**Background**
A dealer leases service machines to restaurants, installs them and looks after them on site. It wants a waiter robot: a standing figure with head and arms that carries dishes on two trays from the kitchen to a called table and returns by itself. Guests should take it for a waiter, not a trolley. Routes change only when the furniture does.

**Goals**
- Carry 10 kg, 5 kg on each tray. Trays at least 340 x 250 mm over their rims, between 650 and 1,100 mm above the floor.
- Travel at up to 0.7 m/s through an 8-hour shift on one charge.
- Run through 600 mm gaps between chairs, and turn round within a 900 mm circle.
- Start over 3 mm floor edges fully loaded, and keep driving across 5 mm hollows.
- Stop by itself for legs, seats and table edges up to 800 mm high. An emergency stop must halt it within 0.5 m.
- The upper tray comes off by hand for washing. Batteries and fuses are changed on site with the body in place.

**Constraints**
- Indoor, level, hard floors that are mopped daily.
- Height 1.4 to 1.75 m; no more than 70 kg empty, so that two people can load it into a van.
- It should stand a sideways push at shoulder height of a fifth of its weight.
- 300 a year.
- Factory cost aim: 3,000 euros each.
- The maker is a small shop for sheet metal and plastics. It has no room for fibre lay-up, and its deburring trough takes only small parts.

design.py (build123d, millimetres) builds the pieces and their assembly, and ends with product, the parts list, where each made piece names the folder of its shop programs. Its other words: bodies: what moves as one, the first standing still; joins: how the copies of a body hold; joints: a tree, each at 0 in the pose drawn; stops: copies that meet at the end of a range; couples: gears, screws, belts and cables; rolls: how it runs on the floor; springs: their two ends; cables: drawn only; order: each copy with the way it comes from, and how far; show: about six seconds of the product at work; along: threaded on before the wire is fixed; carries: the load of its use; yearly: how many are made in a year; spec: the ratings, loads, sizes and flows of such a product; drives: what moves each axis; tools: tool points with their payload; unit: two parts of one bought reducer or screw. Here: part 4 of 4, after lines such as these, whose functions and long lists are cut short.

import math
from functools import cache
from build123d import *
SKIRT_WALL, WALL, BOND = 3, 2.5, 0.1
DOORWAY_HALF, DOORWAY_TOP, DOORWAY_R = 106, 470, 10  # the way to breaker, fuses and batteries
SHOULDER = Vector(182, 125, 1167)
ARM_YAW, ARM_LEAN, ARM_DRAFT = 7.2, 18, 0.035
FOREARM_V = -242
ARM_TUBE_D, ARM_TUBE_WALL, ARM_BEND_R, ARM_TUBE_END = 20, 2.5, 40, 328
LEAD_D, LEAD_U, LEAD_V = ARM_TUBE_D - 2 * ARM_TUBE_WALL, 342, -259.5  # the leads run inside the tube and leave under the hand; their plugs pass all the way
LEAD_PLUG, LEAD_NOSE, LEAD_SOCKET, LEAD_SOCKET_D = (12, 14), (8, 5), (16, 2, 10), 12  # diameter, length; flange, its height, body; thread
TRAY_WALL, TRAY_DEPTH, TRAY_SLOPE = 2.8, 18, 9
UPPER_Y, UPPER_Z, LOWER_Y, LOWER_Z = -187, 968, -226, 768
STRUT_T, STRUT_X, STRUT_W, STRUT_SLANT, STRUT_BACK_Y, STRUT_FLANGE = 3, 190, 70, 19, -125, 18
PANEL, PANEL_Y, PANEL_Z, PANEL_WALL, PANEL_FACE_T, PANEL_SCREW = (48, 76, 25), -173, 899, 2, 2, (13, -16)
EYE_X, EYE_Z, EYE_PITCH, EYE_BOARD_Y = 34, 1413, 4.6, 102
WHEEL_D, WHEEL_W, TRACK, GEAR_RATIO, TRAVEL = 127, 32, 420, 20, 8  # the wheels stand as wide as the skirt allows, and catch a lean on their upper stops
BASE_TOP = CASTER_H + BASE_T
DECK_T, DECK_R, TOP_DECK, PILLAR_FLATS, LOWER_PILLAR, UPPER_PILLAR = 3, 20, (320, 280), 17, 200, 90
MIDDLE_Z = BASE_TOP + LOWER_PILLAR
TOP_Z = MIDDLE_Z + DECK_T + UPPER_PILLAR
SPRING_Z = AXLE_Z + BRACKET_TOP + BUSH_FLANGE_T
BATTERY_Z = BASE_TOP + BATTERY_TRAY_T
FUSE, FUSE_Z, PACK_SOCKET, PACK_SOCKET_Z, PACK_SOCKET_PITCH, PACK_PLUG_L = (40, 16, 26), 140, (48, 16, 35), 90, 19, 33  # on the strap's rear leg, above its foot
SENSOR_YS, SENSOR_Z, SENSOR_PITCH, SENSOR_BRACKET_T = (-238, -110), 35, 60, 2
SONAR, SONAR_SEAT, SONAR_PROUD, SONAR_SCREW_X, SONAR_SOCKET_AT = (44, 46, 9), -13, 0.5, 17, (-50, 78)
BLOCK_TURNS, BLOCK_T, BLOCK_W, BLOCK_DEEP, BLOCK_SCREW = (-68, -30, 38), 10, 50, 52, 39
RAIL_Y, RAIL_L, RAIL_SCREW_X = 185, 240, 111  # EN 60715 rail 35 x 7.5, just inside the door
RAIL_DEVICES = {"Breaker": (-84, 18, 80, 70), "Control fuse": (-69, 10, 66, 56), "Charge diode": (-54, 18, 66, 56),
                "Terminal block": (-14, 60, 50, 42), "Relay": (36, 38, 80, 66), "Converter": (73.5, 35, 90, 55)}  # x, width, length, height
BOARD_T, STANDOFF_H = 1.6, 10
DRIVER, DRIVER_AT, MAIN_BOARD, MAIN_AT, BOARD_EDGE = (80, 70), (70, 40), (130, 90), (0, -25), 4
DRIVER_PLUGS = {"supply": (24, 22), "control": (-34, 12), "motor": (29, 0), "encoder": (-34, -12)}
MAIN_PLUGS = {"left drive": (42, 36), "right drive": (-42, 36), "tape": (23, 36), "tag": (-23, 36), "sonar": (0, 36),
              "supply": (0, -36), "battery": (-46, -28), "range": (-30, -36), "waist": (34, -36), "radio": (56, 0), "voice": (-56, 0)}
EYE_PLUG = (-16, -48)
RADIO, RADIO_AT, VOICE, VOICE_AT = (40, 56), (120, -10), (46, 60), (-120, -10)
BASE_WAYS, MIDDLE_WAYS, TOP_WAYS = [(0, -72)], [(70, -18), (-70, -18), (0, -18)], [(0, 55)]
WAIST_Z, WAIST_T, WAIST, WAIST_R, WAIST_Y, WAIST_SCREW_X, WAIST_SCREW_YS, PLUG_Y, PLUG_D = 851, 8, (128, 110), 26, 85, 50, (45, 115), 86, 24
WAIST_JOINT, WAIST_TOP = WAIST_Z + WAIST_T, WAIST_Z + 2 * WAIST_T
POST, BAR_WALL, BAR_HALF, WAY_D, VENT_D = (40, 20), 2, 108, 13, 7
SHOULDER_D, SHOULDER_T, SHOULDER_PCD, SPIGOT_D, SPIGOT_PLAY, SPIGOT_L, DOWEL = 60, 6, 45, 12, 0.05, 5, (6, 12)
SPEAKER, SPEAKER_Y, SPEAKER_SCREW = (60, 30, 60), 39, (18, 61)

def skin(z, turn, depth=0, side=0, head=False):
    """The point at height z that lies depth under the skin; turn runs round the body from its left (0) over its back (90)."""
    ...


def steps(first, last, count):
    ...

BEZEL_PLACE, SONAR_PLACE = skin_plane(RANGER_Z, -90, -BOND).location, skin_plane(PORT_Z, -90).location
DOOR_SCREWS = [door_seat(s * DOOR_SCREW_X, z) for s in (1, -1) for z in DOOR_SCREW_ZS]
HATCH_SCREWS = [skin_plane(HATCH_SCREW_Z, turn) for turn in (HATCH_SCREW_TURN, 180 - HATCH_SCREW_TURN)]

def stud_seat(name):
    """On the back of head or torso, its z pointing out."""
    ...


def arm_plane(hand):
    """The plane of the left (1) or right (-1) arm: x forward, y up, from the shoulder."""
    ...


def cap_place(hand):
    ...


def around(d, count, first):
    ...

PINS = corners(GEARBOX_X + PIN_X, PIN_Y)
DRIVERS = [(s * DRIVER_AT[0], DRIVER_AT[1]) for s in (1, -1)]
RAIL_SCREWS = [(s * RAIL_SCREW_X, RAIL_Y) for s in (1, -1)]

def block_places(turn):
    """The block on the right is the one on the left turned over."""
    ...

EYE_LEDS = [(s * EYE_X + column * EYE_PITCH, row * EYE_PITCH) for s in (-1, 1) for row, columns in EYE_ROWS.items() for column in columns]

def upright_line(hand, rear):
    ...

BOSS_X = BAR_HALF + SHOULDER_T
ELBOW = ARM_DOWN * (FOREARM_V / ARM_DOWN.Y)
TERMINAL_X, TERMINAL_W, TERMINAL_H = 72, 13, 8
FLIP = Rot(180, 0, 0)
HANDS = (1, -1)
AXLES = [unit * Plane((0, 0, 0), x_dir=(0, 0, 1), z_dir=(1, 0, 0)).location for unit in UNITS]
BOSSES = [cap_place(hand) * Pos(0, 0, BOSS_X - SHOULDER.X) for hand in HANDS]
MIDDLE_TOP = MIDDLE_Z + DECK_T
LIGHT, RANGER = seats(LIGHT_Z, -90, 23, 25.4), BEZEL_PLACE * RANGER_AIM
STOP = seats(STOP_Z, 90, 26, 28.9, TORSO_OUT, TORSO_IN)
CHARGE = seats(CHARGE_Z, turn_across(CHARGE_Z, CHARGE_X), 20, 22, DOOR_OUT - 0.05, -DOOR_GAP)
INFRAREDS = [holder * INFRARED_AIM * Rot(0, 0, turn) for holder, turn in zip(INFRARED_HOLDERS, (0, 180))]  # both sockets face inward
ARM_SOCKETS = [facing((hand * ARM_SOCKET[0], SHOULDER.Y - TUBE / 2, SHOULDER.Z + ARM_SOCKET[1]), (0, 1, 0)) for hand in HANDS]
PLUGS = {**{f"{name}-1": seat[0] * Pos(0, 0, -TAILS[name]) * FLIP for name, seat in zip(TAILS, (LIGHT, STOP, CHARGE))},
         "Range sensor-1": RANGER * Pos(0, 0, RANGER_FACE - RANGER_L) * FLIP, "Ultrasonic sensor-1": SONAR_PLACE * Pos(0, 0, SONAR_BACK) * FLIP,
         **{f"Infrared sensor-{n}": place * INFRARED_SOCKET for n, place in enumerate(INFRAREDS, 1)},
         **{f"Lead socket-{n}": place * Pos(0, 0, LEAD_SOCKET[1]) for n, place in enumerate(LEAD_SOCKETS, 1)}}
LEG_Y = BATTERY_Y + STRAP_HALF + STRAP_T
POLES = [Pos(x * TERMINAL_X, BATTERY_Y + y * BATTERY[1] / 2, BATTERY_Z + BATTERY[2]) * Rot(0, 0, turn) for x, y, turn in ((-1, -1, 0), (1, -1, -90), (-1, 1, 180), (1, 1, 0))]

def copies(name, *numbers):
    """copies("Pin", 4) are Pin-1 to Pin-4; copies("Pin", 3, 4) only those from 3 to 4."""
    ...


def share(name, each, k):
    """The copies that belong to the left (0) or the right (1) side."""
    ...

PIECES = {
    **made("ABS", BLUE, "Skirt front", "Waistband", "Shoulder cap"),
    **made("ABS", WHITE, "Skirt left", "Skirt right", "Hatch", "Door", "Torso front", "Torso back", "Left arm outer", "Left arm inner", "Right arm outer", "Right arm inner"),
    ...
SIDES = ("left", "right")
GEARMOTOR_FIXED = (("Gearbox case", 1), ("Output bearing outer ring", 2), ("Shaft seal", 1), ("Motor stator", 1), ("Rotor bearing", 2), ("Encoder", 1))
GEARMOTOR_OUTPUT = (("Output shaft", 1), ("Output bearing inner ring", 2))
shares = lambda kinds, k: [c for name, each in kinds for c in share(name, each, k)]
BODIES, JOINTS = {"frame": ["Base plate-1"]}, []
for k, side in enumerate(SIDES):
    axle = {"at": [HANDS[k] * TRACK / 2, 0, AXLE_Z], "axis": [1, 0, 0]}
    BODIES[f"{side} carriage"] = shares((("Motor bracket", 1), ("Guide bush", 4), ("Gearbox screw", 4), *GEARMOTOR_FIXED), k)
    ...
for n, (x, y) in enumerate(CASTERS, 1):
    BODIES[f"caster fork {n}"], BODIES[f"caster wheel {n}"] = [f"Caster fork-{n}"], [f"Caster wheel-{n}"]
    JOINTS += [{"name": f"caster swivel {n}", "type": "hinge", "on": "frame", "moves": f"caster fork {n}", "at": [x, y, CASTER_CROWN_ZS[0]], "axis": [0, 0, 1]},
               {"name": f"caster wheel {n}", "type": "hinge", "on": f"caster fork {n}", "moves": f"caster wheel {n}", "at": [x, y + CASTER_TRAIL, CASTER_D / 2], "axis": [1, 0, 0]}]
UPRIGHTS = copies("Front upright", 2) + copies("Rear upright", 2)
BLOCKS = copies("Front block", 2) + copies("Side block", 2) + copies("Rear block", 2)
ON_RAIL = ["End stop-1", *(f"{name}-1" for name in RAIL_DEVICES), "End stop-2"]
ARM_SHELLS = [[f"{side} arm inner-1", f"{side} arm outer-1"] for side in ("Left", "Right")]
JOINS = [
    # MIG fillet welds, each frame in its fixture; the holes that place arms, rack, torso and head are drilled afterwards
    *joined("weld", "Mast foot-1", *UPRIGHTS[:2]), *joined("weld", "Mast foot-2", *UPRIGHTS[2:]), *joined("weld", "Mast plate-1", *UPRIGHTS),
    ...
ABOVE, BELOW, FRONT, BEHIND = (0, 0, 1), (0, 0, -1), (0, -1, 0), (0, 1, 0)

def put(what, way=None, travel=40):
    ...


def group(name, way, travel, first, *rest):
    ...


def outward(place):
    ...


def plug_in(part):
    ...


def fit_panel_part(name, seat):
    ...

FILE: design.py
def drive_unit(k):
    out, inward = (HANDS[k], 0, 0), (-HANDS[k], 0, 0)
    bushes = share("Guide bush", 4, k)
    return group(f"{SIDES[k]} drive", ABOVE, 220, f"Motor bracket-{k + 1}", put(bushes[:2], ABOVE), put(bushes[2:], BELOW),
                 put(shares((*GEARMOTOR_FIXED, *GEARMOTOR_OUTPUT, ("Motor rotor", 1)), k), inward, 90), put(share("Gearbox screw", 4, k), out), put(f"Key-{k + 1}", ABOVE, 12),
                 put(f"Wheel hub-{k + 1}", out), put(f"End washer-{k + 1}", out), put(f"End screw-{k + 1}", out), put([f"Wheel centre-{k + 1}", f"Tyre-{k + 1}"], out, 50), put(share("Wheel screw", 4, k), out))


def arm(k):
    plane, hand = arm_plane(HANDS[k]), HANDS[k]
    return [*group(f"{SIDES[k]} arm", (hand, 0, 0), 60, f"Shoulder boss-{k + 1}", put(f"Shoulder dowel-{k + 1}", (-hand, 0, 0), 12), put(f"Arm tube-{k + 1}", (0, -math.sin(math.radians(ARM_LEAN)), -math.cos(math.radians(ARM_LEAN)))), put(f"Hand block-{k + 1}", ABOVE),
                   put(ARM_SHELLS[k][0], tuple(plane.z_dir * hand), 100), put(ARM_SHELLS[k][1], tuple(plane.z_dir * -hand), 60), put(f"Shoulder cap-{k + 1}", tuple(Plane(cap_place(hand)).y_dir), 90), put(f"Lead grommet-{k + 1}", BELOW)),
            put(share("Shoulder screw", 3, k), (-hand, 0, 0), 20), plug_in(f"Lead socket-{k + 1}")]


def infrared_sensor(k):
    return [put(f"Infrared holder-{k + 1}", BELOW), put(share("Infrared holder screw", 2, k), BELOW),
            put(f"Infrared sensor-{k + 1}", outward(INFRAREDS[k])), put(share("Infrared sensor screw", 2, k), outward(INFRAREDS[k]))]


def touch_panel(k):
    out = (HANDS[k], 0, 0)
    return [put(f"Panel box-{k + 1}", out), put(share("Panel screw", 2, k), (-HANDS[k], 0, 0)), put(f"Lead socket-{k + 3}", (-HANDS[k], 0, 0)), put(f"Lead socket nut-{k + 3}", out),
            *group(f"{SIDES[k]} touch key", out, 30, f"Panel face-{k + 1}", put(f"Touch key-{k + 1}", (-HANDS[k], 0, 0)))]


# Service: four thumb screws free the door, behind which are breaker, fuses and battery drawer; one screw frees the torso's back, behind which are the arms' screws and plugs
# For an arm: two knobs free the upper tray, under which are the rack's four screws; a new lead is drawn in through the arm's tube by the old one
# For the boards: back and hatch off, the waist plug and four waist screws out, the upper body up; then door and drawer out, two plugs off at the hatch and one at the door, six screws, and the skirt up
ORDER = [
    put("Base plate-1"), put("Grommet-1", ABOVE),
    *(put([f"Caster plate-{n}", f"Caster fork-{n}", f"Caster wheel-{n}"], BELOW) for n in (1, 2, 3, 4)), put(copies("Caster screw", 16), BELOW, 60),
    *(step for k, sensor in enumerate(("Tape sensor", "Tag reader")) for step in group(sensor.lower(), BELOW, 40, f"Sensor bracket-{k + 1}", put(f"{sensor}-1", FRONT), put(share("Sensor screw", 2, k), BEHIND))),
    put(copies("Sensor bracket screw", 4), BELOW),
    put(copies("Stop pad", 4), ABOVE), *drive_unit(0), *drive_unit(1),
    *(step for n in (1, 2, 3, 4) for step in group(f"guide {n}", ABOVE, 140, f"Guide pin-{n}", put(f"Stop pad-{n + 4}", BELOW, 140))),
    put(copies("End washer", 3, 6), BELOW), put(copies("Pin screw", 4), BELOW), put(copies("Spring", 4), ABOVE, 120),
    put(copies("Lower pillar", 4), ABOVE), put(copies("Base screw", 4), BELOW),
    *group("middle deck", ABOVE, 80, "Middle deck-1", put(copies("Standoff", 8), BELOW), put(copies("Clinch nut", 2), BELOW), put(copies("Grommet", 2, 4), ABOVE),
           put("Rail-1", ABOVE), put(copies("Rail screw", 2), ABOVE), *(put(device, (1, 0, 0), 280) for device in ON_RAIL),  # they also clip on from above
           put(copies("Driver board", 2), ABOVE), put(copies("Board screw", 8), ABOVE), put(copies("Upper pillar", 4), ABOVE), put(copies("Pillar screw", 5, 8), BELOW)),
    put(copies("End washer", 7, 10), ABOVE), put(copies("Pin screw", 5, 8), ABOVE),  # with the deck lying on the free springs these bite by 5.5, and draw it down
    put(copies("Pillar screw", 4), ABOVE),
    *group("top deck", ABOVE, 60, "Top deck-1", put(copies("Standoff", 9, 16), BELOW), put("Grommet-5", ABOVE), put(["Main board-1", "Radio module-1", "Voice module-1"], ABOVE), put(copies("Board screw", 9, 16), ABOVE),
           put("Lead socket-5", ABOVE), put("Lead socket nut-5", BELOW)),
    *group("mast", ABOVE, 60, "Mast plate-1", put(UPRIGHTS, BELOW), put(copies("Mast foot", 2), BELOW)), put(copies("Mast screw", 4), ABOVE),
    *group("skirt", ABOVE, 880, "Skirt front-1", put("Skirt left-1", BEHIND, 250), put("Skirt right-1", (-1, 1, 0), 150), put("Waistband-1", (0, 0.6, 0.8), 160),
           put("Seam tape left-1", (-1, 0, 0), 20), put("Seam tape right-1", (1, 0, 0), 20), put("Seam tape rear-1", FRONT, 20), *(put(f"Well nut-{n}", tuple(plane.z_dir)) for n, plane in enumerate(DOOR_SCREWS, 1)),
           *(put(block, tuple(Plane(place).y_dir), 60) for block, place in zip(BLOCKS, (p for turn in BLOCK_TURNS for p in block_places(turn)))), put(copies("Block insert", 6), BELOW),
           *(put(f"Hatch lug {side}-1", tuple(-plane.z_dir), 30) for side, plane in zip(SIDES, HATCH_SCREWS)), *(put(f"Hatch insert-{n}", tuple(plane.z_dir)) for n, plane in enumerate(HATCH_SCREWS, 1)),
           *fit_panel_part("Power button", LIGHT), put("Range bezel-1", outward(BEZEL_PLACE)), put("Range window-1", outward(BEZEL_PLACE)),
           *(put(part, outward(RANGER * FLIP)) for part in ("Range sensor nut-1", "Range sensor-1", "Range sensor nut-2")), plug_in("Range sensor-1"),
           *group("ultrasonic", outward(SONAR_PLACE * FLIP), 30, "Ultrasonic bracket-1", put("Ultrasonic sensor-1", outward(SONAR_PLACE * FLIP)), put(copies("Ultrasonic sensor screw", 2), outward(SONAR_PLACE * FLIP))), plug_in("Ultrasonic sensor-1")),
    put(copies("Skirt screw", 6), BELOW, 60), plug_in("Lead socket-5"),
    *group("pack", BEHIND, 280, "Battery tray-1", put(copies("Strap stud", 2), BELOW), put("Battery-1", ABOVE, 200), put("Battery-2", ABOVE, 200), *group("strap", ABOVE, 200, "Battery strap-1", put("Battery pad-1", BELOW, 180)), put(copies("Strap washer", 2), ABOVE, 200), put(copies("Strap nut", 2), ABOVE, 200),
           put(["Fuse holder-1", "Pack socket-1"], BEHIND), put(copies("Holder screw", 3), BEHIND), put(copies("Pole boot", 4), ABOVE)),
    put(copies("Pack screw", 2), ABOVE), put("Pack plug-1", (-1, 0, 0), 20),
    *group("door", BEHIND, 100, "Door-1", *fit_panel_part("Charging socket", CHARGE)), *(put(f"Door screw-{n}", tuple(plane.z_dir)) for n, plane in enumerate(DOOR_SCREWS, 1)),
    *group("shoulder frame", ABOVE, 140, "Waist plate-1", put("Post-1", ABOVE), put("Shoulder bar-1", ABOVE), put("Shoulder plate-1", (1, 0, 0)), put("Shoulder plate-2", (-1, 0, 0)), put("Neck tube-1", BEHIND),
           put(["Chest bracket-1", "Brow bracket-1", "Shoulder gusset-1"], FRONT), put(["Nape stud-1", "Crown stud-1", "Collar stud-1", "Back bracket-1"], BEHIND),
           put(copies("Peg grommet", 2) + copies("Lead socket", 2), BEHIND), put(copies("Lead socket nut", 2), FRONT), put("Waist socket-1", BELOW, 60), put("Waist socket nut-1", ABOVE)),
    put(copies("Waist screw", 4), ABOVE, 110), {"put": ["Waist plug-1"], "path": [[0, 0, -40], [0, 200, 0]]}, put("Speaker-1", ABOVE, 100), put(copies("Speaker screw", 2), ABOVE, 100),
    *arm(0), *arm(1),
    *group("chest", FRONT, 420, "Torso front-1", put("Rib trim left-1", (0.6, -0.8, 0), 12), put("Rib trim right-1", (-0.6, -0.8, 0), 12)), put(copies("Chest screw", 2), BEHIND),
    *group("back", BEHIND, 140, "Torso back-1", put("Rib tip left-1", (1, 0, 0), 12), put("Rib tip right-1", (-1, 0, 0), 12), put(copies("Ball stud", 2), FRONT), *fit_panel_part("Emergency stop", STOP)), put("Back screw-1", tuple(stud_seat("Collar").z_dir)),
    *group("face", FRONT, 120, "Head front-1", put("Visor-1", BEHIND, 110), *group("eyes", BEHIND, 80, "Eye board-1", put(copies("Eye LED", len(EYE_LEDS)), FRONT, 10)), put(copies("Eye board screw", 4), BEHIND, 70)),
    put(["Neck screw-1", *copies("Brow screw", 2)], BEHIND, 70), put("Head back-1", BEHIND, 120), *(put(f"Head screw-{n}", tuple(stud_seat(name).z_dir)) for n, name in enumerate(("Nape", "Crown"), 1)),
    *group("rack", FRONT, 300, "Tray frame-1", put(["Left strut-1", "Right strut-1"], BELOW), put(copies("Strut washer", 4), BELOW), put(copies("Strut screw", 4), BELOW),
           *infrared_sensor(0), *infrared_sensor(1),
           put("Lower tray-1", BELOW), put(copies("Tray screw", 4), ABOVE), put(copies("Tray nut", 4), BELOW), *touch_panel(0), *touch_panel(1)),
    put(copies("Hand screw", 4), ABOVE), plug_in("Lead socket-3"), plug_in("Lead socket-4"), plug_in("Infrared sensor-1"), plug_in("Infrared sensor-2"),
    *group("upper tray", ABOVE, 40, "Upper tray-1", put(copies("Tray stud", 2), BELOW)), put(copies("Tray knob", 2), BELOW),
    put("Hatch-1", BEHIND, 100), *(put(f"Hatch screw-{n}", tuple(plane.z_dir)) for n, plane in enumerate(HATCH_SCREWS, 1)),
    {"put": ["Neckerchief-1"], "in_place": "tied"}, *group("beret", ABOVE, 110, "Beret-1", put("Badge-1", FRONT)),
]


# ---------------------------------------------------------------- wiring
def cable(d, colour, *points, on={}):
    """Straight runs between the points, bent at 3.3 diameters; on names the body of a point that isn't fast to the frame."""
    points = [Vector(p) for p in points]
    ways = [(b - a).normalized() for a, b in zip(points, points[1:])]
    way_points = [(0, points[0], ways[0])]
    for i, (a, b) in enumerate(zip(ways, ways[1:]), 1):
        back = 3.3 * d * math.tan(math.radians(a.get_angle(b)) / 2)
        way_points += [(i, points[i] - a * back, a), (i, points[i] + b * back, b)]
    way_points.append((len(ways), points[-1], ways[-1]))
    return {"d": d, "finish": f"{colour} rubber", "through": [[on.get(i, "frame"), [round(v, 2) for v in p], [round(v, 3) for v in way]] for i, p, way in way_points]}


def over(start, end, z):
    """Up from one terminal, across at height z, and down to the other."""
    return start, (*start[:2], z), (*end[:2], z), end


def terminal(device, side, x=0):
    """On the front (-1) or rear (1) shoulder of a device on the rail."""
    middle, _, length, high = RAIL_DEVICES[device]
    return middle + x, RAIL_Y + side * (length / 2 - 7), MIDDLE_TOP + high - 16


def driver_plug(k, name):
    return DRIVERS[k][0] + DRIVER_PLUGS[name][0], DRIVERS[k][1] + DRIVER_PLUGS[name][1], MIDDLE_Z + STANDOFF_H + BOARD_T


def main_plug(name):
    return MAIN_AT[0] + MAIN_PLUGS[name][0], MAIN_AT[1] + MAIN_PLUGS[name][1], TOP_Z + STANDOFF_H + BOARD_T


def module_plug(size, place, side):
    return place[0], place[1] + side * (size[1] - 10) / 2, TOP_Z + STANDOFF_H + BOARD_T + 7


def way(hole, seat):
    """One of six seats in a grommet."""
    x, y = around(10.4, 6, 0)[seat]
    return hole[0] + x, hole[1] + y


def down_to(end, z):
    return (*end[:2], z), end


def behind(part, run):
    """From the plug on a part's socket, straight on."""
    return [tuple((PLUGS[part] * Pos(0, 0, LEAD_PLUG[1] + more)).position) for more in (0, run)]


def up_the_mast(hand, rear, aside):
    foot, head = upright_line(hand, rear)
    return [tuple(foot + (head - foot) * t + Vector(-hand * 14, aside, 0)) for t in (0.22, 0.7)]


def to_main(name, seat, z):
    """Up through the top deck's rear grommet."""
    return (*way(TOP_WAYS[0], seat), TOP_Z - 22), (*way(TOP_WAYS[0], seat), z), *down_to(main_plug(name), z)


def from_below(seat):
    """Up through the middle deck's centre grommet."""
    return (*way(MIDDLE_WAYS[2], seat), MIDDLE_Z - 40), (*way(MIDDLE_WAYS[2], seat), MIDDLE_Z + 45)


def to_waist(x, y):
    return (x, PLUG_Y + y, WAIST_JOINT - 80), (x, PLUG_Y + y, WAIST_JOINT - 34)


def from_waist(x, y, z):
    return (x, PLUG_Y + y, WAIST_JOINT + 24), (x, PLUG_Y + y, z)


def drive_cables(k):
    """The motor's lead passes the relay on its way from the driver."""
    hand, carriage = HANDS[k], dict.fromkeys((0, 1), f"{SIDES[k]} carriage")
    for d, colour, outlet, seat, end, z in ((4, "black", (31, 0, -100), 3 * k, terminal("Relay", -1, 15 * hand), TOP_Z - 15), (3, "grey", (24, 0, -120.5), 3 - 3 * k, driver_plug(k, "encoder"), MIDDLE_Z + 37)):
        start, hole = tuple((AXLES[k] * Pos(*outlet)).position), way(MIDDLE_WAYS[k], seat)
        yield cable(d, colour, start, (*start[:2], BASE_TOP + 35), (start[0], -60, BASE_TOP + 95), (*hole, MIDDLE_Z - 48), (*hole, z), *down_to(end, z), on=carriage)
    yield cable(4, "black", *over(driver_plug(k, "motor"), terminal("Relay", -1, 9 * hand), TOP_Z - 26))
    yield cable(4, "red", *over(terminal("Relay", -1, 3 * hand), driver_plug(k, "supply"), TOP_Z - 8))
    control = driver_plug(k, "control")
    yield cable(3.5, "grey", control, (*control[:2], MIDDLE_Z + 32), (control[0] / 2, 78, MIDDLE_Z + 42), *to_main(f"{SIDES[k]} drive", 3 * k, TOP_Z + 43))

def arm_cables(k):
    """They are drawn through boss and tube with their plugs on, and the split grommet grips them under the hand."""
    hand, plane = HANDS[k], arm_plane(HANDS[k])
    plug, past_plug = behind(f"Lead socket-{k + 1}", 24)
    bend = ARM_BEND_R * math.tan(math.radians(90 - ARM_LEAN) / 2)
    elbow = ELBOW + Vector(bend, ARM_BEND_R)

    def run(by):
        over_boss = [(BOSSES[k] * Pos(-hand * by, SHOULDER_D / 2 + 5, x - BOSS_X)).position for x in (BAR_HALF - 16, SHOULDER.X)]
        in_bend = [elbow + Vector(0, by - ARM_BEND_R).rotate(Axis.Z, turn) for turn in steps(ARM_LEAN - 90, 0, 3)]
        *in_arm, outlet = map(plane.from_local_coords, [*in_bend, Vector(LEAD_U + by, FOREARM_V + by)])
        return [Vector(plug) + Vector(0, 0, by), Vector(past_plug) + Vector(0, 0, by), Vector(hand * 72, past_plug[1] - by, past_plug[2] + by), *over_boss, *in_arm, outlet, Vector(outlet.X, outlet.Y, 892 + by)]

    sensor, past_sensor = behind(f"Infrared sensor-{k + 1}", 18)
    yield cable(3, "black", *run(-1.4), *behind(f"Lead socket-{k + 3}", 14)[::-1])
    yield cable(2.5, "black", *run(1.4), (hand * 112, -240, 897), (past_sensor[0], -280, past_sensor[2] - 4), past_sensor, sensor)
    yield cable(3, "black", *((hand * x, PANEL_Y, PANEL_Z) for x in (STRUT_X - STRUT_T + LEAD_SOCKET[2], STRUT_X + PANEL[2] - PANEL_FACE_T - 8)))
    tail = (ARM_SOCKETS[k] * Pos(0, 0, -LEAD_SOCKET[2])).position
    yield cable(4, "black", *from_waist(3 * hand, 6, 960), (tail.X, 88, 1030), (tail.X, 88, tail.Z), tail)


def eye_wire(colour, aside):
    x, z = EYE_PLUG[0] + aside, EYE_Z + EYE_PLUG[1]
    return cable(2, colour, *from_waist(aside - 7, -1, 920), (aside - 26, 118, 975), (aside - 26, 122, 1040), (aside - 26, 143, 1075), (x, 146, 1130), (x, 146, z), (x, EYE_BOARD_Y + BOARD_T, z))


def pole(n):
    """Where the lead meets it, and clear of its boot."""
    return [tuple((POLES[n] * Pos(0, y, TERMINAL_H / 2)).position) for y in (TERMINAL_W / 2, TERMINAL_W / 2 + 19)]


def on_strap(x, z):
    return x, LEG_Y + FUSE[1] / 2, BATTERY_Z + z


def door_lead(d, colour, part, end, aside):
    """With a loop, so that the door comes away far enough to pull the plug."""
    start, clear = behind(part, 18)
    return cable(d, colour, start, clear, (*clear[:2], TOP_Z + 160), (aside, clear[1] - 12, TOP_Z + 160), (aside, end[1], TOP_Z + 60), *down_to(end, TOP_Z - 16))


def sonar_cables():
    """The lead is tied round the inside of the skirt to the doorway, and plugged into the top deck from there."""
    along_wall = [tuple(skin(z, turn, SKIRT_WALL + 5)) for z, turn in ((260, -95), (380, -112), *((DOORWAY_TOP, t) for t in steps(-135, -235, 5)))]
    yield cable(3, "black", *behind("Ultrasonic sensor-1", 22), *along_wall, *behind("Lead socket-5", 25)[::-1])
    yield cable(3, "black", (*SONAR_SOCKET_AT, TOP_Z + DECK_T - LEAD_SOCKET[2]), (*SONAR_SOCKET_AT, TOP_Z - 22), (-32, 52, TOP_Z - 22), *to_main("sonar", 4, TOP_Z + 35))


PLUG_X, RISER_Y = -PACK_SOCKET[0] / 2 - PACK_PLUG_L, RAIL_Y + 46
block = lambda side, x: terminal("Terminal block", side, x)
# Rails
#   24 V battery: two 12 V 22 Ah blocks in series, 15 A fuse next to the plus pole, pack plug, 10 A breaker, terminal block, all in 2.5 mm2; minus is bonded to the chassis
#   24 V charging: 5 A from the socket in the door through the 6.3 A fuse and the blocking diode, so that the socket's pins are dead without a charger
#   24 V control: through the 2.5 A control fuse and the power button to the converter and the relay's coil, 1.3 A at most; the emergency stop lies in the coil's lead
#   24 V drives: through the relay's first contact (10 A) to both drivers, 4 A each at most
#   12 V: converter, 2.5 A, to the main board, and from there to sensors, eyes, touch keys and voice module
#   5 V: the main board's regulator, 0.5 A, for the controller, the encoders and the radio
# Each motor: from its driver board through a changeover contact of the relay, 2 x 0.75 mm2; when the relay drops, the back contact shorts the motor (5 A at most) and brakes it
# Each encoder: its driver board, and on through the control cable to the main board, which stops when a wheel is held back
# Battery plug of the main board: it reads the control rail and parks below 22 V, sees the coil's lead open, and stands still while the charger's plug bridges the socket's third pole
# Tape sensor, tag reader, ultrasonic sensor, range sensor, radio and voice module: each its own plug on the main board; on each board, plugs that fit each other have the same supply pins
# Through the waist plug: emergency stop, eye board, loudspeaker, and down each arm the touch key and the infrared sensor
# The three obstacle sensors share one RS-485 pair: the main board asks each in turn for its distances, 20 times a second, and stops if one doesn't answer
# It slows to 0.3 m/s for anything within 1 m of the lower tray's nose, and stops at 0.5 m; there the ultrasonic cone is wider than the skirt
# Even 0.25 m before the nose the fields overlap: the ultrasonic one reaches up to 470, the infrared ones from 410 to 930; the range sensor tells that the lower tray is loaded
# Battery leads, links, bond and eye wires are single cores; each other cable holds all the cores of its part, and the boards' plugs and the ties along the mast aren't drawn
CABLES = [
    cable(3, "black", pole(0)[0], pole(2)[0]),
    cable(3, "red", pole(3)[0], (TERMINAL_X, on_strap(0, 0)[1], pole(3)[0][2]), on_strap(TERMINAL_X, FUSE_Z + 7), on_strap(FUSE[0] / 2, FUSE_Z + 7)),
    cable(3, "red", on_strap(FUSE[0] / 2, FUSE_Z - 7), on_strap(50, FUSE_Z - 7), on_strap(50, PACK_SOCKET_Z + 8), on_strap(PACK_SOCKET[0] / 2, PACK_SOCKET_Z + 8)),
    cable(3, "black", *pole(1), (pole(1)[1][0], on_strap(0, 0)[1], pole(1)[0][2]), on_strap(80, PACK_SOCKET_Z - 8), on_strap(PACK_SOCKET[0] / 2, PACK_SOCKET_Z - 8)),
    cable(3, "red", on_strap(PLUG_X, PACK_SOCKET_Z + 8), on_strap(-84, PACK_SOCKET_Z + 8), (-84, RISER_Y, MIDDLE_Z - 30), (-84, RISER_Y, MIDDLE_Z + 45), (-58, RISER_Y, MIDDLE_Z + 76), *down_to(terminal("Breaker", 1), MIDDLE_Z + 76)),
    cable(3, "black", on_strap(PLUG_X, PACK_SOCKET_Z - 8), on_strap(-72, PACK_SOCKET_Z - 8), (-72, LEG_Y + 21, BATTERY_Z + 129), (-17, RISER_Y - 8, MIDDLE_Z), (-17, RISER_Y, MIDDLE_Z + 48), *down_to(block(1, -3), MIDDLE_Z + 48)),
    cable(3, "red", *over(terminal("Breaker", -1), block(-1, -11), MIDDLE_Z + 72)),
    cable(2.5, "red", *over(block(-1, -16), terminal("Control fuse", -1), MIDDLE_Z + 62)), cable(2.5, "red", *over(terminal("Control fuse", 1), block(1, -16), MIDDLE_Z + 62)),
    cable(2.5, "red", *over(block(1, -22), terminal("Charge diode", 1), MIDDLE_Z + 54)), cable(2.5, "red", *over(terminal("Charge diode", -1), block(-1, -22), MIDDLE_Z + 54)),
    cable(4, "red", *over(block(1, 18), terminal("Relay", 1, -4), MIDDLE_Z + 74)),
    cable(3, "red", *over(block(-1, 25), terminal("Converter", -1, 8), MIDDLE_Z + 88)[:2], (32, 167, MIDDLE_Z + 88), *down_to(terminal("Converter", 1, -8), MIDDLE_Z + 88)),
    cable(2.5, "green", block(1, 25), (*block(1, 25)[:2], MIDDLE_Z + 44), (11, 236, MIDDLE_Z + 44), (RAIL_SCREWS[0][0], 236, MIDDLE_Z + 44), *down_to((*RAIL_SCREWS[0], MIDDLE_TOP + 3), MIDDLE_Z + 44)),
    door_lead(4, "black", "Charging socket-1", block(1, 11), 22),
    cable(3, "yellow", *down_to(terminal("Relay", 1, 10), MIDDLE_Z + 88)[::-1], (40, 150, TOP_Z + 39), *up_the_mast(1, True, 0), *to_waist(0, 5)),
    cable(4, "black", *behind("Power button-1", 16), (-6, 50, 730), *up_the_mast(-1, True, 0)[::-1], (-40, 150, TOP_Z + 49), *down_to(block(-1, -3), MIDDLE_Z + 92)),
    cable(3, "red", *over(terminal("Converter", -1), main_plug("supply"), TOP_Z + 57)),
    cable(3.5, "grey", *over(block(-1, 6), main_plug("battery"), TOP_Z + 63)),
    *drive_cables(0), *drive_cables(1),
    cable(3.5, "grey", (60, SENSOR_YS[0], SENSOR_Z), (60, -72, SENSOR_Z), (*way(BASE_WAYS[0], 0), SENSOR_Z), (*way(BASE_WAYS[0], 0), BASE_TOP + 80), *from_below(1), *to_main("tape", 1, TOP_Z + 51)),
    cable(3.5, "grey", (-45, SENSOR_YS[1], SENSOR_Z), (-45, -72, SENSOR_Z), (*way(BASE_WAYS[0], 3), SENSOR_Z), (*way(BASE_WAYS[0], 3), BASE_TOP + 80), *from_below(2), *to_main("tag", 2, TOP_Z + 51)),
    *sonar_cables(),
    cable(3, "black", *behind("Range sensor-1", 13), *up_the_mast(-1, False, -6)[::-1], *down_to(main_plug("range"), TOP_Z + 49)),
    cable(3, "grey", *over(main_plug("radio"), module_plug(RADIO, RADIO_AT, -1), TOP_Z + 37)),
    cable(3, "grey", *over(main_plug("voice"), module_plug(VOICE, VOICE_AT, -1), TOP_Z + 37)),
    cable(4, "grey", *down_to(main_plug("waist"), TOP_Z + 49)[::-1], *up_the_mast(1, False, 0), *to_waist(5, -2)),
    cable(3, "black", *down_to(module_plug(VOICE, VOICE_AT, 1), TOP_Z + 49)[::-1], *up_the_mast(-1, False, 6), *to_waist(-4, -5)),
    cable(3, "black", *from_waist(0, -6, 915), (0, SPEAKER_Y + SPEAKER[1] / 2, 915)),
    cable(3, "yellow", *from_waist(7, -1, 920), (26, 118, 975), (26, 122, 1040), (26, 150, 1080), (-20, 185, 1090), (-40, 175, 1150), (-28, 161, 1180), *behind("Emergency stop-1", 12)[::-1]),
    eye_wire("red", 1.1), eye_wire("black", -1.1),
    *arm_cables(0), *arm_cables(1),
]

product = {
    "name": "Restaurant waiter robot",
    "yearly": 300,
    "pieces": PIECES,
    "bodies": BODIES,
    "joins": JOINS,
    "joints": JOINTS,
    "stops": [{"joint": f"{side} suspension", "at": end, "between": [f"Guide bush-{4 * k + bush_no}", f"Stop pad-{pad_no}"]}
              for k, side in enumerate(SIDES) for end, bush_no, pad_no in ((-TRAVEL, 3, 3 - k), (TRAVEL, 1, 7 - k))],
    "springs": [{"copy": f"Spring-{n}", "from": [f"{SIDES[x < 0]} carriage", [x, y, SPRING_Z]], "to": ["frame", [x, y, MIDDLE_Z]]} for n, (x, y) in enumerate(PINS, 1)],
    "couples": [{"follows": f"{side} rotor", "drive": f"{side} wheel", "ratio": GEAR_RATIO, "between": [f"Motor rotor-{n}", f"Output shaft-{n}"], "unit": True} for n, side in enumerate(SIDES, 1)],
    # 25 W at 3,000 rpm through 20:1 at 94% gives 1.5 N m at 150 rpm, 1 m/s; the driver's 4 A limit gives 3.9 N m
    # Both wheels pull 47 N, and 71 kg needs 28 N to reach its top speed of 0.7 m/s in 3 s
    # Shorted by driver or relay, the two 4 ohm motors hold it back with 150 N for each m/s: it stops within 0.3 m, and can still be pushed when it is off
    "drives": [{"joint": f"{side} wheel", "by": [f"Motor stator-{n}", f"Motor rotor-{n}"], "rated": 1.5, "peak": 3.9, "speed": 900, "brake": False} for n, side in enumerate(SIDES, 1)],
    "rolls": {"along": [0, -1, 0], "wheels": [*([f"{side} wheel", f"Tyre-{n}"] for n, side in enumerate(SIDES, 1)), *([f"caster wheel {n}", f"Caster wheel-{n}"] for n in (1, 2, 3, 4))]},
    "tools": [{"on": "Upper tray-1", "at": [0, UPPER_Y, UPPER_Z - TRAY_DEPTH + TRAY_WALL], "payload_kg": 5}, {"on": "Lower tray-1", "at": [0, LOWER_Y, LOWER_Z - TRAY_DEPTH + TRAY_WALL], "payload_kg": 5}],
    "carries": [{"on": ["Upper tray-1"], "newtons": 50}, {"on": ["Lower tray-1"], "newtons": 50}],
    "cables": CABLES,
    "order": ORDER,
    "show": [{"light": True, "seconds": 0.5}, {"move": {"roll": 600}, "seconds": 1.8}, {"light": True, "seconds": 0.5},
             {"move": {"left suspension": TRAVEL, "right suspension": TRAVEL}, "seconds": 0.4}, {"move": {"left suspension": 0, "right suspension": 0}, "seconds": 0.4},
             {"move": {f"caster swivel {n}": 45 if n < 3 else -45 for n in (1, 2, 3, 4)}, "seconds": 0.4}, {"move": {f"caster swivel {n}": 0 for n in (1, 2, 3, 4)}, "seconds": 0.4},
             {"move": {"roll": 1200}, "seconds": 1.8}],
    "spec": {"grams": 55000, "volts": 24, "watts": 50, "run_hours": 8},
}
